**Tracked high-tip dumper with self-loading shovel**

**Who needs it**
- Plant-hire depots and small builders who move soil, rubble and concrete through gates, then tip into containers.
- One person must load, carry and tip without a second machine.

**Targets**
- Carry 800 kg in the skip and lift 200 kg in the shovel.
- Skip volume at least 0.25 m³ struck.
- Tip over a 1.5 m container wall, with the lip at least 350 mm ahead of the tracks.
- Pick up from a heap on flat ground.
- Pass an 800 mm doorway.
- Dry mass below 950 kg, for a light trailer.
- Travel at 3.5 km/h or more. Climb and hold a 10° ramp fully laden.
- Stand on 10° with the full skip raised level.
- Mean ground pressure below 60 kPa with full skip and operator.

**Use and safety**
- A full day's work in mud and rain, away from mains power, including half-hour hauls.
- The operator walks or rides. The riding place stows away.
- A burst hose must not drop anything raised. Raised parts must lock mechanically for service.
- One stop control halts every drive.
- Work after dusk.

**Must fit**
- Customers' hydraulic mixers: two 3/8 quick couplings, ISO 7241 A, 12 l/min.

**Making and selling**
- 150 a year, mid-priced, sold through dealers.
- The maker is a small steel fabricator. The volume won't pay for casting patterns or press dies.
- Hire-shop fitters must be able to repair it with ordinary tools.

# The design

**What the loads ask**

The lift sees more than the 800 kg. With 200 kg in the shovel and about 265 kg of skip, shovel, carrier, cylinders and half the arm and links, it raises 1265 kg, or 12.4 kN. For travel I take 840 kg of machine, 800 kg of load and a 90 kg operator: 1730 kg, or 17 kN.

The doorway fixes the width. Tracks 180 wide on 600 centres give 780 mm, and everything else stays inside that. They touch the ground over 1009 mm between idler and rear wheel, so the mean pressure is 17,000 / (2 × 180 × 1009) = 0.047 MPa.

**Raising a skip that stays level**

A single arm is the simplest lift, but its 60° swing would lean the skip back by 60°, towards the operator. A mast keeps it level, but its carriage stands behind the skip and needs forks a metre long to reach a hinge at the front. Its channels would also run in mud.

I choose a parallelogram: a welded box arm between two tower cheeks, two links outside them, and a carrier that stays upright. The arm is 1020 mm between pins. The skip hinges at the carrier's top and tips 80° forward. At full lift the lowest edge of its lip is at 1723 mm, and the lip reaches 416 mm past the tracks.

**Power for a day without mains**

Six hours at 4 kW is 24 kWh. At 120 Wh/kg that is a 200 kg battery, which takes the machine past 950 kg. A petrol engine of 8.7 kW at 3600 rpm drives a tandem pump of twice 4 cm³. Both sections at 160 bar need 8 cm³ × 16 MPa / 2π = 20.4 N m, or 22.6 with losses, against the engine's 23. At 175 bar, with the reliefs wide open, they need 24.8 of its peak of 26.5; if a test stalls it, the reliefs must be set lower. Each section gives 13.7 l/min and feeds one track, then tools.

**Force at each axis**

- Lift: the load asks 12.4 kN × 1.02 m = 12.7 kN m with the arm level, and 10.8 at the top. The 90 mm cylinder pushes 102 kN. Its lever is 183 mm with the arm level and 133 mm at the top, which gives 18.6 and 13.5 kN m. Its 30 mm eye pin sees 102,000 / (2 × 704) = 72 MPa in shear.
- Tip: 800 kg at 440 mm is 3.5 kN m; skip and shovel bring it to about 4.3. The 70 mm cylinder pushes 61.6 kN at 93 mm with the skip level: 5.7 kN m.
- Shovel: two 50 mm cylinders push 62.8 kN. Their lever falls to 45 mm when fully raised, which leaves 2.8 kN m. With the skip tipped the shovel then lies level, and a load stuck in it asks about 2.5.
- Tracks: each motor gives 540 N m in the slow range. On a 103 mm radius the two pull 10.5 kN. A 10° ramp asks 3.0 kN, and rolling at 10% another 1.7. The 600 N m spring brakes hold 11.7 kN. In the fast range 103 rpm × 0.647 m is 4.0 km/h.

**The shovel on the skip**

The shovel pivots on the skip, so it empties straight into it. One shaft across both arms would be stiff, but the tip cylinder's rod passes through that line. Each arm therefore has its own 40 mm stub and 30 mm crank pin in 42CrMo4, joined by a 20 mm block. The crank pin bends with 31.4 kN × 16.5 mm / 2635 mm³ = 197 MPa. The cylinders lie under the floor, between an 8 mm keel and a 6 mm rail.

**Keeping the track on**

In reverse both runs of the track pull the idler back. At the motor's 590 N m peak that is 2 × 590 / 0.103 = 11.5 kN. The recoil spring, 255 N/mm and closed by 46 mm, holds 11.7 kN. That 2% margin is less than springs stray, so the preload must be set by force. It yields 15 mm more before a stop tube meets the bulkhead. Two rollers a side sit on a rocker that swings 10° each way, so a stone under one roller lifts their pivot only half as far.

**Steel that this shop can make**

At 150 a year, plate is laser cut, folded and welded. Track frames, arm, tower cheeks and links are S355, mostly 8 to 12 mm; skip sheets, guards and console are S235, mostly 2 to 3 mm. Pivot housings are turned from tube and line bored after welding, so weld distortion doesn't stay in their bores. Sprockets and shovel blade are 450 HB wear plate. The monitor's case is sintered nylon, which needs no mould.

Engine, pump, motors, tracks, valves, cylinders, bearings and bushes are bought.

**Hoses and wires over moving pivots**

Six hoses pass under the arm's pivot and through its box. Four go on to the skip, with clamps each side of the tip hinge and a free loop between. The lift cylinder's two bow over the arm's root and are drawn out as the barrel swings. A sheet behind the console shields the operator.

A 12 V battery feeds starter, monitor and two lamps. The stop button drops a relay that earths the ignition. That stops the pump, and so every drive. A broken wire in the relay's coil circuit does the same.

**Assembly and service**

Weldments are bored and coated, then bushed. The tank is fitted out and closed first. Running gear and motors come next, then engine and battery. The tower is shimmed, bolted with ten M12 and dowelled. Tracks, lift cylinder, arm, carrier, links, skip, shovel and console follow.

For service a folded prop lies over the extended lift rod. A full skip with the lowering lever pulled gives about 152 kN, or 190 MPa across its bolt holes, against S355's 355. A 12 mm pin locks the skip, but is too weak for the return lever: at full tip that puts about 46.2 kN × 122 / 95 = 59 kN on it, against 34 in single shear. Thicker pins are needed, one a side. The raised shovel would still hang on its valves alone, and its rods clear the pivot housings by only about 3 mm, too little for a prop round them. So a 16 mm pin goes through each shovel arm into a tube on the skip's rim, with the shovel 5° below its top. Those 5° are 4 mm of rod, which covers what the cylinders stray. A stuck load's 2.5 kN m and the lowering lever's 2.6 put 5.1 / (2 × 0.522) = 4.9 kN on each pin, which bends it with 4900 N × 9 mm / 402 mm³ = 110 MPa, against about 190 for stainless 304. Over the tube's 120 mm the offset leaves 1.1 kN at each end on the skip's side. When not in use the pins hang in the tubes. The tank is cleaned through a bolted lid.

**Check against the brief**

- Payloads: met by the cylinders, as above; fatigue of the crank pins, arm, tower and their welds is still to be worked out. The shovel holds only about 125 kg of soil; 200 kg needs a denser load.
- Skip volume: met, about 0.31 m³ struck.
- Wall and reach: met, 1723 and 416 mm.
- Ground pick-up: met with the skip tipped by one degree. With it level the blade stops about 13 mm above flat ground; one degree lowers it 17.
- Doorway: met, 780 mm, with 10 mm a side. The raised shovel stands 2.04 m high and must come down part way under a low lintel.
- Mass: open until the first machine is weighed. My estimate is 740 kg, but adding up the pieces gives about 842, without the legs.
- Speed: met, 4.0 km/h. Ramp: met for pull and brakes; grip and balance are to be tested.
- Standing on 10° with the skip raised: to be tested; I estimate 15°.
- Ground pressure: met, 47 kPa.
- Half-hour hauls: to be tested. Travel leaves about 0.7 kW in 19 litres of oil, and there is no cooler; if the oil overheats, one must be added.
- Burst hose: valves on the lift and tip cylinders and in the shovel cylinders' ports; to be tested. Service locks: met by a prop for the lift and by pins for the shovel; missed for the skip until its pins are thicker.
- Stop control, lamps and folding platform: met.
- Mixer: met for flow, 13.7 l/min. Pressure at the couplings is to be tested.
- Full day without mains: met with a refill, as 24 kWh take about 10 litres of petrol and the tank holds under 8.
- Full days in mud and rain, and repair with ordinary tools: to be tested.
- Price: not costed.

Besides the skip's lock, two weak spots remain. A sticky 800 kg load that stays in the tipped skip at half lift only just balances the machine, and one that slides to the lip in a lump can overturn it, even with the operator aboard. It must tip on level ground, and sticky loads must be carried by the half skip. Two fold-down legs ahead of the tracks must prevent the overturning, with a valve that keeps the skip from tipping further than digging needs until they stand on the ground. Their mass comes out of the 108 kg left below 950. And nothing but the operator prevents lowering the shovel onto the links while the skip is tipped; an interlock against it has to be designed before release.

Protection against that overturning is missed so far. The load on the legs, their reach and their root in the track frames, a folded place clear of the shovel, and the valve's link to them have to be worked out. The model that follows has neither legs nor valve, and both hold up its release.

design.py (build123d, millimetres) builds the pieces and their assembly, and ends with product, the parts list, where each made piece names the folder of its shop programs. Its other words: bodies: what moves as one, the first standing still; joins: how the copies of a body hold; joints: a tree, each at 0 in the pose drawn; stops: copies that meet at the end of a range; loops: pins that close a linkage; couples: gears, screws, belts and cables; rolls: how it runs on the floor; springs: their two ends; cables: drawn only; order: each copy with the way it comes from, and how far; show: about six seconds of the product at work; along: threaded on before the wire is fixed; bends: pressed aside as the other moves; yearly: how many are made in a year; spec: the ratings, loads, sizes and flows of such a product; drives: what moves each axis; tools: tool points with their payload. Part 1 of 5:

FILE: design.py
"""Rubber-tracked high-tip dumper with a self-loading shovel: lift raised, skip tipped, shovel up."""

import math
from functools import cache

from build123d import *


# Outlines are corners (x, z) or (x, z, radius). A name that ends in _Y is a distance from the middle plane.
SIDES = (-1, 1)  # left, right
CLEAR = {3: 3.4, 6: 6.6, 8: 9, 10: 11, 12: 13.5, 16: 17.5, 20: 22}  # clearance holes
PITCH = {3: 0.5, 6: 1, 8: 1.25, 10: 1.5, 12: 1.75, 16: 2, 20: 2.5}
COUNTERSINK_D = 22.4  # for an M10 head, ISO 10642
FIT_UP = 0.3  # play of a boss in the hole that it is welded into
END_PLAY = 0.5
THRUST_T = 2  # a washer at each side of a main pivot; it is picked from 0.5 to 4 thick, to take up what the two weldments stray
RUNNING, TIGHT = 0.06, 0.05  # off a pin that turns in a bush; on one that is pressed in

# Tracks and wheels
TRACK_Y, TRACK_W, TRACK_PITCH, TRACK_LINKS = 300, 180, 72, 41
CARCASS, CORD, LUG_H, HORN_H, HORN_Y, HORN_W = 14, 11, 16, 24, 20, 14
TRACK_PHASE = 18  # first insert behind the idler
IDLER, IDLER_R = (-397, 174), 144  # the cords' path round the wheels is then 41 x 72
ROLLER_R, ROLLER_Z, ROLLER_W, ROLLER_GAP, ROLLER_WAIST = 72, 102, 102, 62, 90
FRONT_ROLLER, REAR_WHEEL = (-102, ROLLER_Z), (612, ROLLER_Z)
ROCKER, ROCKER_SPAN, ROCKER_R, ROCKER_T, ROCKER_SWING = (254, 154), 250, 32, 8, 10
ROCKER_ROLLERS = [(ROCKER[0] + s * ROCKER_SPAN / 2, ROLLER_Z) for s in SIDES]
SPROCKET, SPROCKET_R, SPROCKET_TEETH, TOOTH_H, WHEEL_T = (432, 380), 92, 9, 13, 20
HUB_D, HUB_Y, HUB_L, HUB_RECESS = 64, 270, 66, 12
BEARING_BORE, BEARING_D, BEARING_W = 20, 47, 14  # 6204-2RS
SEAL_BORE, SEAL_W = 25, 7
IDLER_HUB_D, IDLER_HUB_W = 70, 80

# Track frames; the plates are welded on spacers 0.5 over the axles' length, and the axle bolts draw them in
FRAME_T, FRAME_GAP, AXLE_HOLE = 8, 108, 12.5
FRAME_SIDE = FRAME_GAP / 2 + FRAME_T  # from the track's middle to a plate's far face
ROCKER_GAP = 2 * FRAME_SIDE + 4
FRAME_NOSE, FRAME_CREST = (-415, 252), (300, 384)
GUIDE_H, GUIDE_X, GUIDE_T, SLOT_END = 30, (-425, -335), 10, -290  # with the rod screwed in the idler runs back 42, and the track has 83 of slack
FRAME_FOOT = [(635, 143, 20), (636, 68, 26), (570, 70, 40), (440, 82, 10),
              (398, 86, 3), (406, 162, 12), (372, 162, 12), (360, 108, 3), (148, 108, 3), (136, 162, 12), (101, 162, 12), (109, 108, 3),
              (30, 108, 5), (26, 76, 8), (-413, 80, 10), (-436, 105, 10),
              (-436, IDLER[1] - GUIDE_H / 2), (SLOT_END, IDLER[1] - GUIDE_H / 2),
              (SLOT_END, IDLER[1] + GUIDE_H / 2), (-436, IDLER[1] + GUIDE_H / 2), (-436, 213, 10), (*FRAME_NOSE, 12)]
OUTER_PLATE = [*FRAME_FOOT, (-152, 300), (-135, 206, 4), (-80, 215, 4), (-98, 310), (*FRAME_CREST, 6), (311, 296, 12), (373, 240, 12), (588, 239, 8)]
INNER_PLATE = [*FRAME_FOOT, (*FRAME_CREST, 250), (385, 466, 70), (486, 461, 70)]  # it sweeps up to the motor's seat past the cover's end
SIGHT_SLOT = [(-60, 291, 5), (-48, 223, 5), (-35, 225, 5), (-47, 293, 5)]
PLUG, PLUG_HOLE, PLUG_D, JIG_HOLE, JIG_HOLE_D = (12, 268), 56, 62, (-361, 208), 8
COVER_T, COVER_FROM, COVER_TO, COVER_DROP = 8, 10, 715, 2  # along the plates' top edge
FORK_W, FORK_R, COVER_FORK, NOSE_TIE_X, NOSE_TIE_Z, TIE_FORK = 62, 30, 170, (-410, -182), 82, 178  # cover and tie fork round the idler and the track's horns, and box the nose against 5 kN from the side
LASHINGS, LASHING_T = [(-232, 150), (503, 148)], 10
# In reverse both runs of the track pull on the idler, with 11.4 kN at the peak; the spring, 255 N/mm, holds it with 11.7 and has 15.5 (620 MPa; it is pre-set) at its stop
SPRING_Z, SPRING_D, SPRING_WIRE, SPRING_COILS, SPRING_FREE, SPRING_L = 248, 80, 16, 10, 286, 240
RECOIL, STOP_TUBE_D, STOP_TUBE_WALL = 15, 33.7, 4
BULKHEAD_X, BULKHEAD_H, BULKHEAD_T, SEAT_T = 136, 90, 12, 10
YOKE_T, YOKE_GAP, BRIDGE_X, BRIDGE_T, TENSION_ROD, TAKE_UP = 10, 86, -205, 20, 430, 18  # the fork is welded like the frames, on a spacer 0.5 over its axle
BRIDGE_Z, BRIDGE_NECK = (172, 232, 270), 56  # foot, shoulder and top; the neck passes through the cover's fork
SPANNER_WINDOW = ((BRIDGE_X + BRIDGE_T + 10, SPRING_Z - 2), 40, 68, 12)  # in the inner plate: the jam nut is reached from between the tracks
YOKE_ARM = [(-425, 140), (-228, 140, 30), (BRIDGE_X + BRIDGE_T + 5, 170, 5), (BRIDGE_X + BRIDGE_T + 5, 237, 5), (-270, 237, 40), (-330, 208, 40), (-425, 208, 15)]
AXLE_SLOT, AXLE_SLOT_L, AXLE_SLOT_ANGLE = BEARING_BORE + FIT_UP, 60, 225  # track and ground press the idler's axle into the slots' ends; the guides are welded on with an axle screwed home there
ROCKER_STOP, ROCKER_STOP_AT = (50, 20, 12), 85  # blocks on the inner plate, which the rocker meets before a roller meets the bulkhead
MOTOR_D, MOTOR_L, MOTOR_FLANGE, MOTOR_PCD, MOTOR_SHAFT, MOTOR_FLAT, MOTOR_RING_T, DISC_BRAKE_L = 100, 176, 12, 130, 32, 42, 15, 40
MOTOR_TUBE_D, MOTOR_TUBE_WALL = 114.3, 5
KEY_W, KEY_H, KEY_L, KEY_SUNK = 10, 8, 45, 5  # DIN 6885
GUARD_PATH = [(172, 469), (368, 522), (450, 524), (515, 506), (569, 470), (725, 188)]  # mudguard's underside
MUDGUARD_T, MUDGUARD_W, MUDGUARD_Y = 3, 194, 293
STAY_T, STAY_Y, STAY_POSTS, POST_D = 5, 200, [(320, 345), (540, 290)], 25  # the posts lie where a driver reaches them past the sprocket

CHASSIS_T, CHASSIS_Y, BELLY_T, BELLY_Z, TANK_Z, TANK_X = 8, 114, 5, 116, 406, (-12, 350)
DECK_T, DECK_Z, DECK_X, DECK_RIM = 6, 350, (680, 861), 388
CHASSIS_SIDE = [(-170, 168, 20), (-115, 108, 20), (800, 108, 30), (895, 250, 30), (895, DECK_Z - DECK_T), (640, DECK_Z - DECK_T, 10), (600, 503, 15),
                (180, 503, 15), (150, 413, 15), (-16, 413, 15), (-170, 283, 20)]
BELLY_PATH = [(TANK_X[0] - 3.2, 404), (-163, 279), (-163, 172), (-112, BELLY_Z), (790, BELLY_Z)]
CROSS_TUBES, CROSS_W, CROSS_H, CROSS_WALL = [(-95, 215), (545, 200)], 80, 60, 5
FILLER, FILTER, TANK_BOSS_D, TANK_BOSS_L, TANK_THREAD = (45, 60), (115, -45), 66, 22, 48
LID, LID_SIZE, LID_LAND, LID_RING_T, LID_GASKET_T, LID_SQUEEZE, LID_T = (255, 0), (160, 190), 24, 12, 2, 0.4, 8  # the tank is cleaned through it, and the strainer hangs in it
BAFFLE_X, BAFFLE_H, BAFFLE_T = 162, 190, 3  # between the filter's outlet and the strainer
BATTERY_X, BATTERY, BATTERY_TIE, TRAY_T, CLAMP_T = 690, (128, 186, 165), 82, 8, 8
POST, FUSE_L = (40, 70), 60

# Engine and pump
ENGINE_X, MOUNT_H, MOUNT_STUD, SHAFT_Z, ENGINE_SHAFT = 640, 30, 28, 133, 25
ENGINE_PCD, ENGINE_PILOT, PILOT_L = 165, 146, 3  # SAE J609 B flange, tapped M10
MOUNTS = [(x, y) for x in (715, 820) for y in (-90, 90)]
SOCKET_HOLE = 26  # in the belly, under the front mounts' nuts
BELL_L, PUMP_L, PUMP_PILOT, PUMP_BOLTS, PUMP_SHAFT = 95, 140, 36.5, (71.5, 96), 17.4  # group 2 flange, with its 1:8 taper shaft
CRANK = (ENGINE_X, DECK_Z + MOUNT_H + SHAFT_Z)

# Lift: a parallelogram of arm, links, tower and carrier
ARM_PIN, LINK_PIN, LIFT_REACH, LIFT_RANGE = (494, 956), (481, 1146), (-874, 526), 60
NOSE_PIN = (ARM_PIN[0] + LIFT_REACH[0], ARM_PIN[1] + LIFT_REACH[1])
HEAD_PIN = (LINK_PIN[0] + LIFT_REACH[0], LINK_PIN[1] + LIFT_REACH[1])
LIFT_FOOT, LIFT_EYE = (568, 772), (-25, 1062)
PIN_D, BUSH_D, BUSH_L, BOSS_D, COLLAR_D, COLLAR_L, CROSS_BOLT_IN = 30, 34, 30, 54, 50, 32, 11
LINK_PIN_D, LINK_BUSH_D, LINK_EYE_D, LINK_EYE_L, LINK_BOSS_L, LINK_PIN_FLANGE, LINK_PIN_HEAD = 25, 28, 45, 40, 25, 34, 5
CHEEK_T, TOWER_Y, CARRIER_Y, ARM_Y = 10, 134, 119, 95  # outer faces
HEAD_PLATE_X, HEAD_PLATE_T, HEAD_PLATE_Z, HOSE_WAY = 637, 8, (1025, 1195), ((0, 1115), 230, 124)
TOWER_CHEEK = [(156, 456, 5), (345, 669, 800), (437, 1070, 100), (436, 1185, 36), (HEAD_PLATE_X, 1201, 3), (HEAD_PLATE_X, 960, 60), (607, 672, 15), (502, 616, 20),
               (470, 574, 15), (509, 552, 30), (590, 530, 15), (590, 456, 10)]
TOWER_WINDOW = [(521, 1070, 10), (526, 953, 20), (606, 850, 4), (598, 1075, 10)]
FOOT_BOLTS = [(x, 481) for x in (207, 261, 315, 477, 560)]
FOOT_DOWELS, DOWEL_D = [(x, FOOT_BOLTS[0][1]) for x in (360, 525)], 16  # drilled through tower and chassis together
FOOT_SHIM_T = TOWER_Y - CHEEK_T - CHASSIS_Y - CHASSIS_T  # the tower drops over the chassis with this play a side; the shims are picked to fill it
BRACE, BRACE_H = (545, 645), 36
ARM_CHEEK = [(550, 895, 55), (550, 1020, 55), (180, 1012, 120), (84, 1152, 200), (-38, 1459, 70), (-239, 1501, 200), (-440, 1556, 48), (-432, 1412, 52), (-169, 1389, 100),
             (-84, 1392, 65), (-70, 1213, 200), (-84, 975, 90), (85, 858, 170), (250, 862, 300)]
ARM_WINDOW, ARM_WINDOW_D = (56, 1012), 64
ARM_SLOTS, ARM_SLOT = [(-56, 1412), (-40, 1418)], (26, 8, 3.5, 108)
ARM_WEB_T = 6
ARM_BELLY = [(-270, 1407), (-75, 1398), (-62, 1213), (-73, 984), (10, 924), (100, 875), (135, 872)]
ARM_DRAIN_D, ARM_DRAIN_RUN = 12, 40  # a hole in the belly, behind the fold that is lowest with the arm down
ARM_BACK = [(48, 1180), (-38, 1452), (-190, 1479)]
HOSE_BAR, HOSE_BAR_W, HOSE_BAR_T = (300, 992), 30, 6
LINK_T, LINK_Y, RIB_T, RIB_H = 12, 146, 8, 17
LINK = [(-446, 1690, 36), (-220, 1149, 400), (-140, 968, 38), (246, 1053, 4), (260, 1090, 10), (325, 1099, 14), (352, 1075, 14), (524, 1104, 42), (520, 1184, 40), (344, 1196, 150),
        (-42, 1100, 95), (-375, 1724, 36)]
LINK_RIB = [(-383, 1645), (-62, 1040), (305, 1134), (454, 1140)]
PROP, PROP_ANGLE, PROP_L, PROP_W, PROP_H, PROP_T, PROP_BOLTS, PROP_CORNER = (-242, 1251), 114, 197, 59, 66, 6, 100, 10
KEEPER_DEPTH = 56.5  # below the prop's back: there its two bolts go across, under the lift rod

# Carrier
TIP_PIN, TIP_RANGE = (-575, 1905), 80
CARRIER_CHEEK = [(-280, 1322, 6), (-330, 1520, 60), (-350, 1660, 60), (-411, 1776, 100), (-471, 1896, 30), (-600, 1962, 45), (-684, 1797, 12), (-615, 1757, 20), (-574, 1762, 4), (-492, 1447, 10)]
CARRIER_FRONT, CARRIER_FRONT_T = [(-568, 1755), (-488, 1450), (-290, 1333)], 6
CARRIER_WINDOW, CARRIER_WINDOW_D, LOCK_HOLE = (-488, 1675), 32, 12.5
LOCK_PIN_D, LOCK_GRIP, PIN_LUG, PIN_LUG_REACH = 12, 40, (-490, 1600), 18  # the skip's lock pin hangs in a lug on the right cheek
HOSE_CLAMP, CLAMP_PITCH, CLAMP_Y, CLAMP_PAD_T, CLAMP_RUN = (30, 36, 28), 20, 76, 8, 55  # twin clamps, DIN 3015-3, on each side of the tip hinge
LAMP_Z, LAMP_X, LAMP_Y, LAMP_SHELF_T = 1722, -634, 58, 4

# Skip, about its hinge: x runs back along the floor, z up
SKIP_T, RIM_SLOPE, RIM_Y, SKIP_Y = 3, 8, 298, 270
RIM, JOGGLE = 408, (262, 192)  # heights square to the rim
SKIP_FLOOR, SKIP_KNEE, SKIP_TAIL, SKIP_LIP, SKIP_BACK = -136, 250, 858, -174, 1024
SIDE_FRONT, SIDE_BACK = (-182, -114, -76), (1034, 996, 974)  # the side's edges at the rim and the joggle
SIDE_FOOT = [(38, -31, 60), (103, -91, 20), (125, -141), (872, -143, 30)]
SHOVEL_PIN, TIP_EYE, RAM_FOOT, LOCK_RING = (141, -152), (116, -88), (713, -192), (34, -89)
RIB_Y, LUG_Y, LUG_T, SADDLE_T, BEAM_H, LOCK_RING_T = 124, 41, 12, 15, 30, 8
SKIP_RIB = [(-205, 264, 20), (-140, 196), (-137, 192, 2), (-185, 182, 4), (-174, 136, 10), (-132, 79, 100), (22, -118, 26), (124, -116, 40)]
RIB_SLOT = ((-178, 236), 22, 9, 4, 100)
RAIL_T, RAIL_Y, KEEL_T, KEEL_Y = 6, 290, 8, 218
RAIL = [(100, -110, 36), (98, -194, 36), (207, -195, 30), (262, -180, 15), (305, -210, 10), (660, -196, 30), (705, -226, 30), (803, -190, 20), (803, -136, 5), (200, -136, 15), (180, -110, 25)]
SIDE_PAD = [(105, -80, 10), (130, -116), (292, -112, 5), (280, -62, 15), (255, -54, 10)]
SPILL_FOOT, SPILL_LEAN, SPILL_H, SPILL_LIP, SPILL_LIP_ANGLE = (988, 370), 57, 181, 22, 10
SPILL_WING = [(961, 542, 20), (451, 466, 10), (423, 419, 10), (405, 368, 8), (965, 368, 4)]
SPILL_SLOTS, SPILL_BOLTS = [(914, 478), (778, 462), (662, 446)], [(p, 388) for p in (430, 640, 850)]
HANDLE_D, HANDLE_L = 10, 120
COUPLING, COUPLING_Y, COUPLING_THREAD, TAB_T = (52, -116), 157, 18, 5  # an oil take-off, with a spool of its own
TEE_X, TEE, TEE_PAD_T, TEE_BOLTS = 630, (70, 80, 26), 10, [(-20, 0), (20, 0)]  # holds the shovel and feeds its two cylinders
REST_X, REST_H = 740, 46  # a beam under the floor: with the lift down the loaded skip sits on the arm's cheeks by it

# Shovel, about its pivot, as raised
SHOVEL_RANGE, SHOVEL_T, SHOVEL_Y, SHOVEL_ARM_T, SHOVEL_ARM_Y = 123, 4, 331, 15, 335
CRANK_PIN, CRANK_PIN_D, CRANK_BOSS_D, CRANK_FILLET = (22, -140), 30, 50, 2
STUB_D, STUB_SPIGOT, STUB_SHOULDER_D, STUB_SHOULDER_L, STUB_FILLET = 40, 35, 54, 15, 2.5  # a cylinder's 31 kN bend either journal with about 205 MPa
STUB_BUSH_D, BUSH_SUNK, HOUSING_D, CRANK_BLOCK_T, CRANK_BLOCK_W, CRANK_BLOCK_HEAD = 44, 3, 58, 20, 62, 72
CRANK_Y = SHOVEL_ARM_Y - CRANK_BLOCK_T
SHOVEL_ARM = [(-1129, 105, 3), (-1069, 51, 3), (-562, 185, 90), (-45, -80, 150), (-14, -176, 32), (54, -172, 32), (46, 15, 45), (-555, 307, 150)]
BLADE_TIP, HEEL, FLOOR_ANGLE, BACK_ANGLE, SHOVEL_FLOOR, SHOVEL_BACK, BLADE_W, BLADE_T = 288, (-1063, 47), 141.5, 15, 255, 336, 85, 8
SHOVEL_CREST = [(-1125, 387, 10), (-1045, 395, 60)]
FLARE, FLARE_ANGLE, FLARE_L, FLARE_W, FLARE_BEND = (-1022, 386), -40, 270, 26, 20
EAR_ROOT, SHOVEL_EAR = 290, [(-768, 92, 10), (-728, 92, 10), (-714, 126, 10)]
SHOVEL_PAD = [(-1112, 98, 5), (-1062, 58, 5), (-800, 130, 5), (-806, 190, 10), (-886, 260, 6), (-990, 138, 10)]
SHOVEL_BOLT, ARM_STUD, TIE_BAR, TIE_BAR_D = (-1085, 98), (-850, 162), (-747, 116), 25
STRIP_RUN, STRIP_W, STRIP_T = 278, 30, 8  # a stiffener along the back's edge
SHOVEL_LOCK, SHOVEL_LOCK_DROP = (-480, 205), 5  # a hole in each arm; it meets the seat on the skip's rim so many degrees below the top, where the cylinders reach it whatever they stray
SHOVEL_LOCK_D, SHOVEL_LOCK_GRIP, SHOVEL_LOCK_HOLE = 16, 30, 16.5
LOCK_SEAT = (30, 50, 4, 120)  # a tube's depth, height, wall and length

# Cylinders: bore, rod, tube, closed length, stroke, pin, eye, widths of the two eyes, barrel's length. Their stroke ends are the axes' stops
LIFT_RAM = dict(bore=90, rod=45, tube=102, closed=475, stroke=186, pin=PIN_D, eye=62, foot=200, head=122, front=420, collar=96)
TIP_RAM = dict(bore=70, rod=35, tube=80, closed=344, stroke=186, pin=PIN_D, eye=54, foot=148, head=40, front=305)
SHOVEL_RAM = dict(bore=50, rod=25, tube=60, closed=462, stroke=245, pin=25, eye=48, foot=62, head=32, front=415)
RAM_SLEEVE_BORE = 17
PROP_SEAT = (26, 40)  # behind the lift rod's eye: the flat collar that the prop bears on
WORK_BAR, PEAK_BAR, TOOL_FLOW = 160, 175, 13.7  # the reliefs open at 160 and pass the full flow at 175; l/min of one pump section

# Guards, console and platform
GUARD_T, GUARD_Y, PANEL_T, CONSOLE_T, CONSOLE_Z = 3, 250, 2, 3, 1206
ENGINE_GUARD = [(591, 1176, 20), (622, 1204, 20), (1027, 1207, 258), (1028, 769, 300), (953, 392, 18), (743, 431, 60), (682, 464, 30), (529, 795, 20)]
GUARD_WINDOWS = [[(718, 900, 16), (790, 892, 100), (915, 800, 16), (940, 900, 150), (920, 1022, 45), (790, 982, 160)],
                 [(692, 866, 25), (694, 715, 70), (750, 664, 35), (830, 705, 120), (878, 770, 45), (800, 845, 130)]]
RED_PANEL = [(664, 631, 8), (730, 466, 8), (912, 421, 8), (937, 568, 8)]
PANEL_BOLTS = [(689, 611), (918, 556), (742, 480), (899, 441)]  # two with nuts, two into the deck cheek
GUARD_BOLTS, THROTTLE = [(685, 1049), (735, 1123)], (704, 1156)
OUTLET_DROP, NIPPLE_ANGLE, NIPPLE_Z, THROTTLE_SWING = 13, 210, 8, 25  # the lever draws its cable round a groove in the hub; it leaves through the guard, under the stud
CONSOLE_X = (645, 1021)
CONSOLE_WING = [(CONSOLE_X[0], 1028, 8), (960, 1028, 40), (CONSOLE_X[1], 975, 6)]
BACK_T, BACK_Z, BACK_FLANGE, BACK_LUG, BACK_LUG_T, BACK_LUG_Z = 2, 850, 20, 28, 8, (1010, 1165)  # the console's back shields the operator from the hoses
RAIL_D, RAIL_WALL, RAIL_BEND, RAIL_SPAN = 25, 2, 55, 456
FRONT_RAIL, REAR_RAIL = (689, 182), (1003, 92)  # x, height
BANK_X, LEVER_PITCH, LEVER_Z, LEVER_SWING = 745, 38, 22, 15
VALVE_L, VALVE_H, WORK_PORTS, PORT_L = 80, 115, (-45, -90), 16
SHOVEL_VALVE, RANGE_VALVE, LEVER_CRANK = (788, -168), (935, -180), 24  # the take-off's lever is cranked inward, clear of the shovel's knob
FUSE_BOX = (800, 175)
MONITOR, STOP_BUTTON, KEY_SWITCH = (885, 0), (900, 160), (950, 95)
BOARD, BOARD_T, BOARD_HOLES, STANDOFF_L, LCD_HEADER = (110, 70), 1.6, (100, 60), 20, (-13, 15.5)
CHEEK_PLATE_T, HINGE_PLATE_T = 10, 10
PLATFORM_PIN, PLATFORM_FOLD, PLATFORM_OVER, PLATFORM_STOP, PLUNGER = (944, 326), 80, 2, (891, 289), (980, 388)
DECK_BOLTS, HINGE_BOLTS = [(735, 370), (848, 370)], [(850, 236), (950, 360)]
DECK_CHEEK = [(672, 385, 10), (815, 212, 15), (860, 212, 15), (968, 312, 20), (1004, 408, 18), (925, 462, 20), (728, 504, 12)]
HINGE_PLATE = [(809, 225, 5), (850, 210, 12), (968, 310, 20), (1006, 408, 18), (964, 408, 6), (958, 380, 10), (921, 380, 5)]
STRUT = [(742, 418), (866, 320)]
TREAD_T, TREAD_Z, TREAD_X, PLATFORM_T, PLATFORM_Y, SLEEVE_D, SLEEVE_FLANGE = 4, -10, (85, 402), 6, 235, 20, 28
PLATFORM_CHEEK = [(-24, -16, 10), (-43, -22, 3), (-43, -50, 6), (43, -99, 20), (84, -120, 20), (406, -36, 8), (406, -6, 3)]
QUADRANT_R = 80


def polar(centre, radius, angle):
    return (centre[0] + radius * math.cos(math.radians(angle)), centre[1] + radius * math.sin(math.radians(angle)))


def heading(a, b):
    return math.degrees(math.atan2(b[1] - a[1], b[0] - a[0]))


def swung(point, angle, to=(0, 0)):
    """A point turned about the origin and then carried to a place; a corner keeps its radius."""
    return (*polar(to, math.hypot(*point[:2]), heading((0, 0), point) + angle), *point[2:])


def toward(a, b, length):
    return polar(a, length, heading(a, b))


def less(a, b):
    return (a[0] - b[0], a[1] - b[1])


def place(point=(0, 0), y=0, angle=0):
    return Location((point[0], y, point[1]), (0, -angle, 0))


def facing(point, y, side, angle=0):
    """A place whose z axis points to the left (-1) or right (1)."""
    return place(point, y, angle) * Rot(-90 * side, 0, 0)


def outward(point, y, angle=0):
    """Left and right, each with its z axis away from the middle plane."""
    return [facing(point, s * y, s, angle) for s in SIDES]


def inward(point, y, angle=0):
    return [facing(point, s * y, -s, angle) for s in SIDES]


def along_x(x, y=0, z=0):
    return Location((x, y, z), (0, 90, 0))


def paired(y, point=(0, 0), angle=0):
    return [place(point, s * y, angle) for s in SIDES]


def contour(corners):
    """A closed outline of straight edges, with each corner rounded to its radius."""
    ends = []
    for before, corner, after in zip([corners[-1], *corners], corners, [*corners[1:], corners[0]]):
        radius, turn = corner[2] if len(corner) > 2 else 0, turn_at([before, corner, after], 1)
        setback = radius * math.tan(math.radians(abs(turn) / 2))
        ends.append((toward(corner, before, setback), toward(corner, after, setback), math.copysign(radius, -turn)))
    with BuildSketch() as face:
        with BuildLine():
            for (start, end, radius), (following, *_) in zip(ends, ends[1:] + ends[:1]):
                if radius:
                    RadiusArc(start, end, radius)
                Line(end, following)
        make_face()
    return face.sketch


def blank(outline, holes=(), windows=(), plane=Plane.XZ):
    """The sketch of a plate: its outline, less round holes (centre, diameter) and windows."""
    with BuildSketch(plane) as sketch:
        add(contour(outline))
        for window in windows:
            add(contour(window), mode=Mode.SUBTRACT)
        for centre, d in holes:
            with Locations(centre):
                Circle(d / 2, mode=Mode.SUBTRACT)
    return sketch.sketch


def oblong(centre, length, width, radius=0, angle=0):
    return [swung((a * length / 2, b * width / 2, radius), angle, centre) for a, b in ((-1, -1), (1, -1), (1, 1), (-1, 1))]


def drilled(points, d):
    return [(p, d) for p in points]


def turn_at(path, k):
    return (heading(path[k], path[k + 1]) - heading(path[k - 1], path[k]) + 180) % 360 - 180 if 0 < k < len(path) - 1 else 0


def strip(path, t, radius, plane=Plane.XZ):
    """The section of a folded sheet that lies to the left of a path; radius is the bends' inside radius."""
    near, far = [], []
    for k, point in enumerate(path):
        turn = turn_at(path, k)
        way = heading(path[k - 1], point) + turn / 2 if k else heading(point, path[1])
        near.append((*point, 0 if not turn else radius + t * (turn > 0)))
        far.append((*polar(point, t / math.cos(math.radians(turn / 2)), way + 90), 0 if not turn else radius + t * (turn < 0)))
    return blank(near + far[::-1], plane=plane)


def flanged(path, t, radius, spans, plane):
    """A folded sheet like strip(), whose edges run between the spans (from, to) given for each point of the path."""
    turns = [turn_at(path, k) if abs(turn_at(path, k)) > 0.01 else 0 for k in range(len(path))]
    setback = [(radius + t * (a > 0)) * math.tan(math.radians(abs(a) / 2)) for a in turns]
    with BuildPart() as sheet:
        for k, (a, b) in enumerate(zip(path, path[1:])):
            way, start, end = heading(a, b), setback[k], math.dist(a, b) - setback[k + 1]
            along, across = (plane.x_dir.rotate(Axis((0, 0, 0), plane.z_dir), w) for w in (way, way + 90))
            face = Plane(plane.from_local_coords(a), x_dir=along, z_dir=-across)
            extrude(blank([(start, spans[k][0]), (end, spans[k + 1][0]), (end, spans[k + 1][1]), (start, spans[k][1])], plane=face), amount=t, dir=across)
            if turn := turns[k + 1]:
                axis = Axis(face.from_local_coords((end, 0, -radius - t if turn > 0 else radius)), plane.z_dir * math.copysign(1, turn))
                edge = Plane(face.from_local_coords((end, 0, 0)), x_dir=across, z_dir=along)
                revolve(blank([(0, spans[k + 1][0]), (t, spans[k + 1][0]), (t, spans[k + 1][1]), (0, spans[k + 1][1])], plane=edge), axis, abs(turn))
    return sheet.part


def half_section(points):
    """Half the section of a turned piece, as (radius, z)."""
    return blank(points)


def ring(d, bore, length, edge=0.5, start=0):
    a, b, end = bore / 2, d / 2, start + length
    return half_section([(a + edge, start), (b - edge, start), (b, start + edge), (b, end - edge), (b - edge, end), (a + edge, end), (a, end - edge), (a, start + edge)])


def tapped_end(d, depth, z, way):
    """Points of a half section from the floor of a tapped hole to its mouth at z; the hole runs along way."""
    core = (d - PITCH[d]) / 2
    floor = z + way * (depth + 3 * PITCH[d])
    return [(0, floor + way * 0.6 * core), (core, floor), (core, z + way * depth), (d / 2, z + way * depth), (d / 2, z)]


def mirrored(points):
    return [(r, -z) for r, z in points[::-1]]


UP = (Align.CENTER, Align.CENTER, Align.MIN)
DOWN = (Align.CENTER, Align.CENTER, Align.MAX)

# ---------------------------------------------------------------- tracks and wheels

WHEELS = [(IDLER, IDLER_R), (REAR_WHEEL, ROLLER_R), (SPROCKET, SPROCKET_R)]
RUNS = [heading(a, b) - math.degrees(math.acos((ra - rb) / math.dist(a, b))) for (a, ra), (b, rb) in zip(WHEELS, WHEELS[1:] + WHEELS[:1])]  # outward normals


def track_loop(offset):
    with BuildSketch(Plane.XZ) as loop:
        with BuildLine():
            for k, (centre, r) in enumerate(WHEELS):
                wrap, (after, r_after) = (RUNS[k] - RUNS[k - 1]) % 360, WHEELS[(k + 1) % 3]
                CenterArc(centre, r + offset, RUNS[k - 1], wrap)
                Line(polar(centre, r + offset, RUNS[k]), polar(after, r_after + offset, RUNS[k]))
        make_face()
    return loop.sketch


def on_track(link):
    """Point on the track's inner face and outward angle, so many links along the cords."""
    legs = []
    for k, (centre, r) in enumerate(WHEELS):
        after, r_after = WHEELS[(k + 1) % 3]
        legs.append((math.dist(polar(centre, r, RUNS[k]), polar(after, r_after, RUNS[k])), centre, r, RUNS[k], False))
        legs.append((math.radians((RUNS[(k + 1) % 3] - RUNS[k]) % 360) * (r_after + CORD), after, r_after, RUNS[k], True))
    total = sum(leg[0] for leg in legs)
    run = (TRACK_PHASE + link * total / TRACK_LINKS) % total
    for length, centre, r, normal, curved in legs:
        if run <= length:
            angle = normal + curved * math.degrees(run / (r + CORD))
            return polar(polar(centre, r, angle), 0 if curved else run, angle + 90), angle
        run -= length


def link_places(shift):
    return [place(point, 0, angle - 90) for point, angle in (on_track(k + shift) for k in range(TRACK_LINKS))]


TOOTH_ANGLE = min((on_track(k + 0.5) for k in range(TRACK_LINKS)), key=lambda at: math.dist(at[0], polar(SPROCKET, SPROCKET_R, 65)))[1]


def make_track():
    top, edge = CARCASS + LUG_H, TRACK_W / 2
    with BuildPart() as lug:  # one tread bar, bevelled at the track's edge
        extrude(blank([(-21, CARCASS - 5), (21, CARCASS - 5), (9, top), (-9, top)]), amount=edge, both=True)
        extrude(blank([(14, 0), (edge, 0), (edge, CARCASS + 6), (edge - 12, top), (20, top)], plane=Plane.YZ), amount=30, both=True, mode=Mode.INTERSECT)
    with BuildPart() as horn:
        extrude(blank([(-13, 3), (13, 3), (5, -HORN_H), (-5, -HORN_H)]), amount=HORN_W / 2, both=True)
    with BuildPart() as track:
        extrude(track_loop(CARCASS) - track_loop(0), amount=edge, both=True)
        with Locations(*link_places(0), *[at * Rot(0, 0, 180) for at in link_places(0.5)]):
            add(lug.part)
        with Locations(*[at * Pos(0, s * HORN_Y, 0) for at in link_places(0) for s in SIDES]):
            add(horn.part)
        with Locations(*link_places(0.5)):
            Box(40, 2 * HORN_Y - HORN_W - 2, 3 * CARCASS, mode=Mode.SUBTRACT)  # holes for the sprocket's teeth
    return track.part


def wheel_bore(width):
    """One end of a wheel's bore: a seat for bearing and seal, with a shoulder for the outer ring."""
    end, seat = width / 2, BEARING_D / 2
    return [(seat + 1, end), (seat, end - 1), (seat, bearing_seat(width)), (seat - 3, bearing_seat(width))]


def bearing_seat(width):
    return width / 2 - SEAL_W - 1 - BEARING_W


def make_roller():
    end, gap = ROLLER_W / 2, ROLLER_GAP / 2
    half = [(ROLLER_WAIST / 2, gap), (ROLLER_R, gap), (ROLLER_R, end - 2), (ROLLER_R - 2, end), *wheel_bore(ROLLER_W)]
    with BuildPart() as roller:
        revolve(half_section(half + mirrored(half)), Axis.Z)
    return roller.part


def wheel_axle(length, width, screw):
    end, seat, r = length / 2, bearing_seat(width), BEARING_BORE / 2
    half = [(r + 2.5, seat), (r, seat), (r, end - 1), (r - 1, end), *tapped_end(screw, 2 * screw + 2, end, -1)[::-1]]
    with BuildPart() as axle:
        revolve(half_section(half + mirrored(half)), Axis.Z)
    return axle.part


def make_roller_axle():
    return wheel_axle(FRAME_GAP, ROLLER_W, 12)


def make_rocker_roller_axle():
    return wheel_axle(ROCKER_GAP, ROLLER_W, 12)


def make_idler_axle():
    return wheel_axle(YOKE_GAP + 2 * YOKE_T, IDLER_HUB_W, 10)


def seal_sleeve(gap):
    with BuildPart() as sleeve:
        revolve(ring(SEAL_BORE, BEARING_BORE + 0.1, gap / 2 - bearing_seat(ROLLER_W) - BEARING_W), Axis.Z)
    return sleeve.part


def make_seal_sleeve():
    return seal_sleeve(FRAME_GAP)


def make_long_seal_sleeve():
    return seal_sleeve(ROCKER_GAP)


def make_idler_hub():
    half = [(IDLER_HUB_D / 2, IDLER_HUB_W / 2 - 1), (IDLER_HUB_D / 2 - 1, IDLER_HUB_W / 2), *wheel_bore(IDLER_HUB_W)]
    with BuildPart() as hub:
        revolve(half_section(half + mirrored(half)), Axis.Z)
    return hub.part


def make_idler_disc():
    with BuildPart() as disc:
        with BuildSketch(Plane.XZ):
            Circle(IDLER_R)
            Circle((IDLER_HUB_D + FIT_UP) / 2, mode=Mode.SUBTRACT)
            for k in range(3):
                SlotArc(Edge.make_circle(88, start_angle=50 + 120 * k, end_angle=110 + 120 * k), 44, mode=Mode.SUBTRACT)
        extrude(amount=WHEEL_T / 2, both=True)
    return disc.part


def make_sprocket():
    with BuildPart() as sprocket:
        with BuildSketch(Plane.XZ):
            Circle(SPROCKET_R)
            with PolarLocations(0, SPROCKET_TEETH):
                add(contour([(SPROCKET_R - 4, -18), (SPROCKET_R + TOOTH_H, -7, 5), (SPROCKET_R + TOOTH_H, 7, 5), (SPROCKET_R - 4, 18)]))
            Circle((HUB_D + FIT_UP) / 2, mode=Mode.SUBTRACT)
            for k in range(3):
                SlotArc(Edge.make_circle(62, start_angle=90 + 120 * k, end_angle=135 + 120 * k), 20, mode=Mode.SUBTRACT)
        extrude(amount=WHEEL_T / 2, both=True)
    return sprocket.part


KEYWAY_TO = MOTOR_SHAFT / 2 + KEY_H - KEY_SUNK + 0.3


def make_sprocket_hub():
    r, bore, floor = HUB_D / 2, MOTOR_SHAFT / 2, HUB_L - HUB_RECESS
    with BuildPart() as hub:
        revolve(half_section([(bore + 1, 0), (r - 1, 0), (r, 1), (r, HUB_L - 1), (r - 1, HUB_L), (24, HUB_L), (24, floor), (bore, floor), (bore, 1)]), Axis.Z)
        Box(KEYWAY_TO, KEY_W, floor, align=(Align.MIN, Align.CENTER, Align.MIN), mode=Mode.SUBTRACT)
    return hub.part


END_WASHER_D, END_WASHER_T = 42, 5


def end_washer(d):
    with BuildPart() as washer:
        with BuildSketch():
            Circle(d / 2)
            Circle(CLEAR[12] / 2, mode=Mode.SUBTRACT)
        extrude(amount=END_WASHER_T)
    return washer.part


def make_end_washer():
    return end_washer(END_WASHER_D)


def make_rocker_plate():
    ends = [less(p, ROCKER) for p in ROCKER_ROLLERS]
    with BuildPart() as plate:
        with BuildSketch(Plane.XZ) as shape:
            for end in ends:
                SlotCenterPoint((end[0] / 2, end[1] / 2), end, 2 * ROCKER_R)
            fillet(shape.vertices().filter_by(lambda v: abs(v.X) < 1 and v.Y < 0), 150)
            with Locations((0, 0), *ends):
                Circle(AXLE_HOLE / 2, mode=Mode.SUBTRACT)
        extrude(amount=ROCKER_T / 2, both=True)
    return plate.part


def make_rocker_stop():
    with BuildPart() as block:
        extrude(blank(oblong((0, 0), *ROCKER_STOP[:2], 2)), amount=ROCKER_STOP[2] / 2, both=True)
    return block.part


def make_rocker_axle():
    r, end = (LINK_PIN_D - RUNNING) / 2, ROCKER_GAP / 2
    half = [(r, end - 1), (r - 1, end), *tapped_end(12, 26, end, -1)[::-1]]
    with BuildPart() as axle:
        revolve(half_section(half + mirrored(half)), Axis.Z)
    return axle.part


def bush_housing(d, bore, length, bush):
    """A tube with a seat for a bush in each end."""
    end = length / 2
    half = [(d / 2, end - 1), (d / 2 - 1, end), (bore / 2 + 0.5, end), (bore / 2, end - 0.5), (bore / 2, end - bush), (bore / 2 - 1, end - bush)]
    with BuildPart() as tube:
        revolve(half_section(half + mirrored(half)), Axis.Z)
    return tube.part


ROCKER_TUBE_L = ROCKER_GAP - 2 * END_PLAY


def make_rocker_tube():
    return bush_housing(LINK_EYE_D, LINK_BUSH_D, ROCKER_TUBE_L, LINK_EYE_L)


def make_yoke_arm():
    with BuildPart() as arm:
        with BuildSketch(Plane.XZ) as shape:
            add(contour(YOKE_ARM))
            SlotCenterPoint(polar(IDLER, AXLE_SLOT_L / 2, AXLE_SLOT_ANGLE), IDLER, AXLE_SLOT, mode=Mode.SUBTRACT)
            fillet(shape.vertices().sort_by_distance(YOKE_ARM[0])[:2], 2)  # the slot's mouth
        extrude(amount=YOKE_T / 2, both=True)
    return arm.part


def make_yoke_guide():
    with BuildPart() as guide:
        extrude(blank(oblong((sum(GUIDE_X) / 2 - IDLER[0], 0), GUIDE_X[1] - GUIDE_X[0], GUIDE_H - 0.6, 3), plane=Plane.XY), amount=GUIDE_T)
        with Locations((0, 0, GUIDE_T)):
            CounterSinkHole(CLEAR[10] / 2, COUNTERSINK_D / 2, counter_sink_angle=90)
    return guide.part


def make_yoke_bridge():
    foot, shoulder, top = BRIDGE_Z
    half = [(YOKE_GAP / 2, foot), (YOKE_GAP / 2, shoulder), (BRIDGE_NECK / 2, shoulder, 5), (BRIDGE_NECK / 2, top, 10)]
    with BuildPart() as bridge:  # tapped M20: the tension rod is turned by its hexagon in the frame's window, and locked by a thin nut behind the bridge
        extrude(blank([*half, *[(-y, *rest) for y, *rest in half[::-1]]], [((0, SPRING_Z), 20)], plane=Plane.YZ), amount=BRIDGE_T)
    return bridge.part


def make_spring_seat():
    spigot, bore = SPRING_D / 2 - SPRING_WIRE - 1, 10.25
    with BuildPart() as seat:
        revolve(half_section([(bore, 0), (SPRING_D / 2 - 1, 0), (SPRING_D / 2, 1), (SPRING_D / 2, SEAT_T), (spigot, SEAT_T), (spigot, 2 * SEAT_T - 1), (spigot - 1, 2 * SEAT_T), (bore, 2 * SEAT_T)]), Axis.Z)
    return seat.part


STOP_TUBE_L = SPRING_L - SEAT_T - RECOIL


def make_stop_tube():
    with BuildPart() as tube:  # stands on the seat inside the spring, and meets the bulkhead at the end of the recoil
        Cylinder(STOP_TUBE_D / 2, STOP_TUBE_L, align=UP)
        Hole(STOP_TUBE_D / 2 - STOP_TUBE_WALL)
    return tube.part


def make_recoil_spring():
    with BuildPart() as spring:
        Cylinder(SPRING_D / 2, SPRING_L, align=UP)
        Hole(SPRING_D / 2 - SPRING_WIRE)
    return spring.part


# ---------------------------------------------------------------- track frames and chassis

FRAME_HOLES = [*drilled((FRONT_ROLLER, REAR_WHEEL), AXLE_HOLE), (ROCKER, LINK_EYE_D + FIT_UP)]
FRAME_SLOPE = heading(FRAME_NOSE, FRAME_CREST)
COVER_AT = polar(polar(FRAME_NOSE, (COVER_FROM + COVER_TO) / 2, FRAME_SLOPE), COVER_DROP + COVER_T, FRAME_SLOPE - 90)
MOTOR_BOLTS = [polar(SPROCKET, MOTOR_PCD / 2, 45 + 90 * k) for k in range(4)]
INNER_Y = TRACK_Y - FRAME_SIDE


def make_outer_plate():
    with BuildPart() as plate:
        extrude(blank(OUTER_PLATE, [*FRAME_HOLES, (PLUG, PLUG_HOLE), (JIG_HOLE, JIG_HOLE_D)], [SIGHT_SLOT]), amount=FRAME_T / 2, both=True)
    return plate.part


def make_inner_plate():
    holes = [*FRAME_HOLES, (SPROCKET, MOTOR_D + 0.5), *drilled(MOTOR_BOLTS, CLEAR[12]), *drilled(STAY_POSTS, CLEAR[10])]
    with BuildPart() as plate:
        extrude(blank(INNER_PLATE, holes, [oblong(*SPANNER_WINDOW)]), amount=FRAME_T / 2, both=True)
    return plate.part


def make_motor_ring():
    with BuildPart() as plate:
        with BuildSketch(Plane.XZ):
            Circle(80)
            Circle(MOTOR_D / 2 + 0.25, mode=Mode.SUBTRACT)
            with Locations(*[less(p, SPROCKET) for p in MOTOR_BOLTS]):
                Circle(6, mode=Mode.SUBTRACT)
        extrude(amount=MOTOR_RING_T / 2, both=True)
    return plate.part


MOTOR_TUBE_Y = (CHASSIS_Y - 3, INNER_Y - MOTOR_RING_T)


def make_motor_tube():
    with BuildPart() as tube:  # ties the motor's seat to the chassis, against the track's pull on the sprocket
        Cylinder(MOTOR_TUBE_D / 2, MOTOR_TUBE_Y[1] - MOTOR_TUBE_Y[0], align=UP)
        Hole(MOTOR_TUBE_D / 2 - MOTOR_TUBE_WALL)
    return tube.part


def forked_plate(length, fork):
    """A plate between the frame's two plates, with a fork at its front end."""
    x, y, tine = length / 2, FRAME_GAP / 2, FORK_W / 2
    with BuildPart() as plate:
        extrude(blank([(-x, -y), (x, -y), (x, y), (-x, y), (-x, tine, 8), (fork - x, tine, FORK_R), (fork - x, -tine, FORK_R), (-x, -tine, 8)], plane=Plane.XY), amount=COVER_T)
    return plate.part


def make_frame_cover():
    return forked_plate(COVER_TO - COVER_FROM, COVER_FORK)


def make_nose_tie():
    return forked_plate(NOSE_TIE_X[1] - NOSE_TIE_X[0], TIE_FORK)


def make_bulkhead():
    with BuildPart() as plate:
        extrude(blank(oblong((0, SPRING_Z), FRAME_GAP, BULKHEAD_H), [((0, SPRING_Z), CLEAR[20])], plane=Plane.YZ), amount=BULKHEAD_T)
    return plate.part


LASHING_EYE = 15  # from the plate to the shackle's pin


def make_lashing_lug():
    with BuildPart() as lug:
        extrude(blank([(0, -16), (28, -16, 12), (28, 10, 12), (0, 42)], [((LASHING_EYE, 0), 10.5)], plane=Plane.YZ), amount=LASHING_T / 2, both=True)
    return lug.part


def make_stay_post():
    r, end = POST_D / 2, INNER_Y - STAY_Y - STAY_T
    with BuildPart() as post:
        revolve(half_section([(0, 0), (r - 1, 0), (r, 1), (r, end - 1), (r - 1, end), *tapped_end(10, 18, end, -1)[::-1]]), Axis.Z)
    return post.part


def make_mudguard():
    with BuildPart() as guard:
        extrude(strip(GUARD_PATH, MUDGUARD_T, MUDGUARD_T), amount=MUDGUARD_W / 2, both=True)
    return guard.part


def make_mudguard_stay():
    top = [toward(GUARD_PATH[0], GUARD_PATH[1], 90), *[(*p, MUDGUARD_T) for p in GUARD_PATH[1:5]], toward(GUARD_PATH[4], GUARD_PATH[5], 110)]
    with BuildPart() as stay:
        extrude(blank([*top, (560, 268, 15), (518, 268, 15), (522, 400, 60), (470, 470, 50), (385, 470, 50), (345, 410, 40), (342, 323, 15), (290, 323, 15)]), amount=STAY_T / 2, both=True)
    return stay.part


FOOT_HOLES = [*drilled(FOOT_BOLTS, CLEAR[12]), *drilled(FOOT_DOWELS, DOWEL_D)]


def make_chassis_side():
    windows = [oblong(p, CROSS_W + FIT_UP, CROSS_H + FIT_UP, 2 * CROSS_WALL) for p in CROSS_TUBES]
    with BuildPart() as side:
        extrude(blank(CHASSIS_SIDE, [(SPROCKET, MOTOR_TUBE_D + FIT_UP), *FOOT_HOLES], windows), amount=CHASSIS_T / 2, both=True)
    return side.part


def make_foot_shim():
    (front, z), (back, _) = FOOT_BOLTS[0], FOOT_BOLTS[-1]
    with BuildPart() as shim:
        extrude(blank(oblong(((front + back) / 2, z), back - front + 40, 40, 5), [*drilled(FOOT_BOLTS, CLEAR[12]), *drilled(FOOT_DOWELS, CLEAR[DOWEL_D])]), amount=FOOT_SHIM_T / 2, both=True)
    return shim.part


def make_cross_tube():
    with BuildPart() as tube:
        with BuildSketch(Plane.XZ):
            RectangleRounded(CROSS_W, CROSS_H, 2 * CROSS_WALL)
            RectangleRounded(CROSS_W - 2 * CROSS_WALL, CROSS_H - 2 * CROSS_WALL, CROSS_WALL, mode=Mode.SUBTRACT)
        extrude(amount=INNER_Y, both=True)
    return tube.part


BATTERY_TIES = [(BATTERY_X + s * BATTERY_TIE, 0) for s in SIDES]
FLOOR_Z = BELLY_Z + BELLY_T
DRAIN, DRAIN_T, DRAIN_THREAD, DRAIN_RING_T = (300, 0), 12, 16, 1.5


def make_belly_plate():
    with BuildPart() as belly:
        extrude(strip(BELLY_PATH, BELLY_T, BELLY_T), amount=CHASSIS_Y, both=True)
        with Locations(Plane.XY.offset(FLOOR_Z)):
            with Locations(*BATTERY_TIES):
                Hole(CLEAR[6] / 2, BELLY_T)
            with Locations(DRAIN):
                Hole(CLEAR[DRAIN_THREAD] / 2, BELLY_T)
            with Locations(*MOUNTS[:2]):
                Hole(SOCKET_HOLE / 2, BELLY_T)
    return belly.part


def make_drain_boss():
    with BuildPart() as boss:
        with BuildSketch():
            Circle(20)
            Circle(DRAIN_THREAD / 2, mode=Mode.SUBTRACT)  # M16 x 1.5
        extrude(amount=DRAIN_T)
    return boss.part


FILTER_D, FILTER_PAD_T, FILTER_BOLTS = 60, 12, [(FILTER[0], FILTER[1] + s * 44) for s in SIDES]
FILTER_Z = TANK_Z + FILTER_PAD_T


def make_filter_pad():
    with BuildPart() as pad:  # a flat seat for the filter's O-ring; the tank's top closes its two M8 holes from below
        extrude(blank(oblong((0, 0), 80, 112, 20), [((0, 0), FILTER_D + 1), *drilled([less(p, FILTER) for p in FILTER_BOLTS], 8)], plane=Plane.XY), amount=FILTER_PAD_T)
    return pad.part


LID_Z = TANK_Z + LID_RING_T + LID_GASKET_T - LID_SQUEEZE
LID_BOLTS = [(a * (LID_SIZE[0] - LID_LAND) / 2, b * (LID_SIZE[1] - LID_LAND) / 2) for a in SIDES for b in (-1, -1 / 3, 1 / 3, 1)] + [(0, s * (LID_SIZE[1] - LID_LAND) / 2) for s in SIDES]


def lid_opening(centre=(0, 0)):
    return oblong(centre, LID_SIZE[0] - 2 * LID_LAND, LID_SIZE[1] - 2 * LID_LAND, 12)

def make_tank_shell():
    front, back = TANK_X
    with BuildPart() as tank:
        extrude(strip([(back, FLOOR_Z), (back, TANK_Z), (front, TANK_Z), (front, FLOOR_Z)], BELLY_T, BELLY_T), amount=CHASSIS_Y, both=True)
        with Locations(Plane.XY.offset(TANK_Z)):
            with Locations(FILLER):
                Hole(TANK_THREAD / 2 + 2, BELLY_T)
            with Locations(FILTER):
                Hole(FILTER_D / 2 + 0.5, BELLY_T)
        extrude(blank(lid_opening(LID), plane=Plane.XY.offset(TANK_Z)), amount=-BELLY_T, mode=Mode.SUBTRACT)
    return tank.part


def make_tank_baffle():
    y, gap = CHASSIS_Y, 30
    with BuildPart() as baffle:  # its lower corners are cut away, so that both rooms drain
        extrude(blank([(gap - y, 0), (y - gap, 0), (y, gap), (y, BAFFLE_H), (-y, BAFFLE_H), (-y, gap)], plane=Plane.YZ), amount=BAFFLE_T)
    return baffle.part


def lid_plate(t, bolt_hole, holes=(), windows=()):
    with BuildPart() as plate:
        extrude(blank(oblong((0, 0), *LID_SIZE, 12), [*drilled(LID_BOLTS, bolt_hole), *holes], windows, Plane.XY), amount=t)
    return plate.part


def make_lid_ring():
    return lid_plate(LID_RING_T, 8, windows=[lid_opening()])  # the tank's top closes its M8 holes from below


def make_lid_gasket():
    return lid_plate(LID_GASKET_T, CLEAR[8], windows=[lid_opening()])


def make_tank_lid():
    return lid_plate(LID_T, CLEAR[8], [((0, 0), TANK_THREAD + 1)])


def make_tank_boss():
    with BuildPart() as boss:
        revolve(ring(TANK_BOSS_D, TANK_THREAD, TANK_BOSS_L), Axis.Z)
    return boss.part


DECK_Y = GUARD_Y - GUARD_T - CHEEK_PLATE_T


def make_engine_deck():
    low = DECK_Z - DECK_T
    with BuildPart() as deck:
        extrude(strip([(-DECK_Y, DECK_RIM), (-DECK_Y, low), (DECK_Y, low), (DECK_Y, DECK_RIM)], DECK_T, DECK_T, Plane.YZ.offset(DECK_X[0])), amount=DECK_X[1] - DECK_X[0], dir=(1, 0, 0))
        with Locations(*[(x, y, DECK_Z) for x, y in MOUNTS]):
            Hole(CLEAR[10] / 2)
        with Locations(*[facing(p, 0, 1) for p in DECK_BOLTS]):
            Hole(CLEAR[10] / 2)
    return deck.part


def make_battery_tray():
    sockets = drilled([less(p, (BATTERY_X, 0)) for p in MOUNTS[:2]], SOCKET_HOLE)
    with BuildPart() as tray:
        extrude(blank(oblong((0, 0), BATTERY[0] + 22, BATTERY[1] + 36, 8), sockets, [oblong((0, 0), BATTERY[0] + 1, BATTERY[1] + 1)], Plane.XY), amount=TRAY_T)
    return tray.part


def make_battery_clamp():
    with BuildPart() as clamp:  # tapped M6: its two bolts come up through the belly
        extrude(blank(oblong((0, 0), 2 * BATTERY_TIE + 24, 30, 5), [((s * BATTERY_TIE, 0), 6) for s in SIDES], plane=Plane.XY), amount=CLAMP_T)
    return clamp.part


# ---------------------------------------------------------------- tower, arm, links and carrier

COLLAR_HOLE, BOSS_HOLE = COLLAR_D + FIT_UP, BOSS_D + FIT_UP
CROSS_HOLE, CLIP_D, CLIP_HOLE = 8.2, 4, 4.5


def make_tower_cheek():
    with BuildPart() as cheek:
        extrude(blank(TOWER_CHEEK, [*drilled((ARM_PIN, LINK_PIN, LIFT_FOOT), COLLAR_HOLE), *FOOT_HOLES], [TOWER_WINDOW]), amount=CHEEK_T / 2, both=True)
    return cheek.part


CONSOLE_Y = GUARD_Y - GUARD_T
OUTLET = less(THROTTLE, (0, OUTLET_DROP))
THROTTLE_HOLES = drilled((THROTTLE, OUTLET), CLEAR[8])


def make_head_plate():
    y, (low, high) = CONSOLE_Y - CONSOLE_T, HEAD_PLATE_Z
    with BuildPart() as plate:
        extrude(strip([(760, y), (HEAD_PLATE_X, y), (HEAD_PLATE_X, -y), (760, -y)], HEAD_PLATE_T, 1.5 * HEAD_PLATE_T, Plane.XY.offset(low)), amount=high - low, dir=(0, 0, 1))
        extrude(blank(oblong(*HOSE_WAY, 15), plane=Plane.YZ.offset(HEAD_PLATE_X)), amount=HEAD_PLATE_T, both=True, mode=Mode.SUBTRACT)  # hose way
        for p, d in (*drilled(GUARD_BOLTS, 8), *THROTTLE_HOLES):
            with Locations(facing(p, 0, 1)):
                Hole(d / 2)
    return plate.part


def make_tower_brace():
    with BuildPart() as brace:
        extrude(blank(oblong((0, 0), BRACE_H, 2 * (TOWER_Y - CHEEK_T)), plane=Plane.XY), amount=CHEEK_T / 2, both=True)
    return brace.part


def cross_drilled_collar(hole):
    with BuildPart() as collar:
        revolve(ring(COLLAR_D, PIN_D, COLLAR_L), Axis.Z)
        with Locations(Location((0, 0, COLLAR_L - CROSS_BOLT_IN), (0, 90, 0))):
            Hole(hole / 2)
    return collar.part


def make_pin_collar():
    return cross_drilled_collar(CROSS_HOLE)


def make_hinge_collar():
    return cross_drilled_collar(CLIP_HOLE)


def make_pivot_boss():
    with BuildPart() as boss:
        revolve(ring(BOSS_D, BUSH_D, BUSH_L), Axis.Z)
    return boss.part


def pivot_pin(half, holes):
    """A plain pin about its middle, with cross holes (z, diameter)."""
    with BuildPart() as pin:
        Cylinder((PIN_D - RUNNING) / 2, 2 * half)
        chamfer(pin.edges().filter_by(GeomType.CIRCLE), 1.5)
        for z, d in holes:
            with Locations(Location((0, 0, z), (0, 90, 0))):
                Hole(d / 2)
    return pin.part


# where each pin's cross bolt lies
ARM_BOLT_Y, NOSE_BOLT_Y = (y - CHEEK_T + COLLAR_L - CROSS_BOLT_IN for y in (TOWER_Y, CARRIER_Y))
FOOT_BOLT_Y, EYE_BOLT_Y = (y - COLLAR_L + CROSS_BOLT_IN for y in (TOWER_Y, ARM_Y))
TIP_BOLT_Y = LUG_Y + LUG_T - COLLAR_L + CROSS_BOLT_IN
CLIP_Y, HANDLE_Y = RIB_Y + COLLAR_L - CROSS_BOLT_IN, RIB_Y + COLLAR_L + 14
PINS = {  # half the length, and the cross holes
    "arm": (ARM_BOLT_Y + CROSS_BOLT_IN + 2, [(ARM_BOLT_Y, CROSS_HOLE)]),
    "nose": (NOSE_BOLT_Y + CROSS_BOLT_IN + 2, [(NOSE_BOLT_Y, CROSS_HOLE)]),
    "lift foot": (TOWER_Y - 2, [(FOOT_BOLT_Y, CROSS_HOLE)]),
    "lift eye": (ARM_Y - 2, [(EYE_BOLT_Y, CROSS_HOLE)]),
    "tip eye": (LUG_Y + LUG_T, [(TIP_BOLT_Y, CROSS_HOLE)]),
    "hinge": (HANDLE_Y + 14, [(CLIP_Y, CLIP_HOLE), (HANDLE_Y, HANDLE_D)]),
}


def make_arm_pin():
    return pivot_pin(*PINS["arm"])


def make_nose_pin():
    return pivot_pin(*PINS["nose"])


def make_lift_foot_pin():
    return pivot_pin(*PINS["lift foot"])


def make_lift_eye_pin():
    return pivot_pin(*PINS["lift eye"])


def make_tip_eye_pin():
    return pivot_pin(*PINS["tip eye"])


def make_hinge_pin():
    return pivot_pin(*PINS["hinge"])


def spring_pin(d, length):
    """Slotted, ISO 8752."""
    with BuildPart() as pin:
        Cylinder(d / 2, length, align=UP)
        chamfer(pin.edges().filter_by(GeomType.CIRCLE), 1)
        Hole(0.3 * d)
        Box(1.2, d, length, align=(Align.CENTER, Align.MIN, Align.MIN), mode=Mode.SUBTRACT)
    return pin.part


def make_link_boss():
    with BuildPart() as boss:
        revolve(ring(COLLAR_D, LINK_PIN_D, LINK_BOSS_L), Axis.Z)
    return boss.part
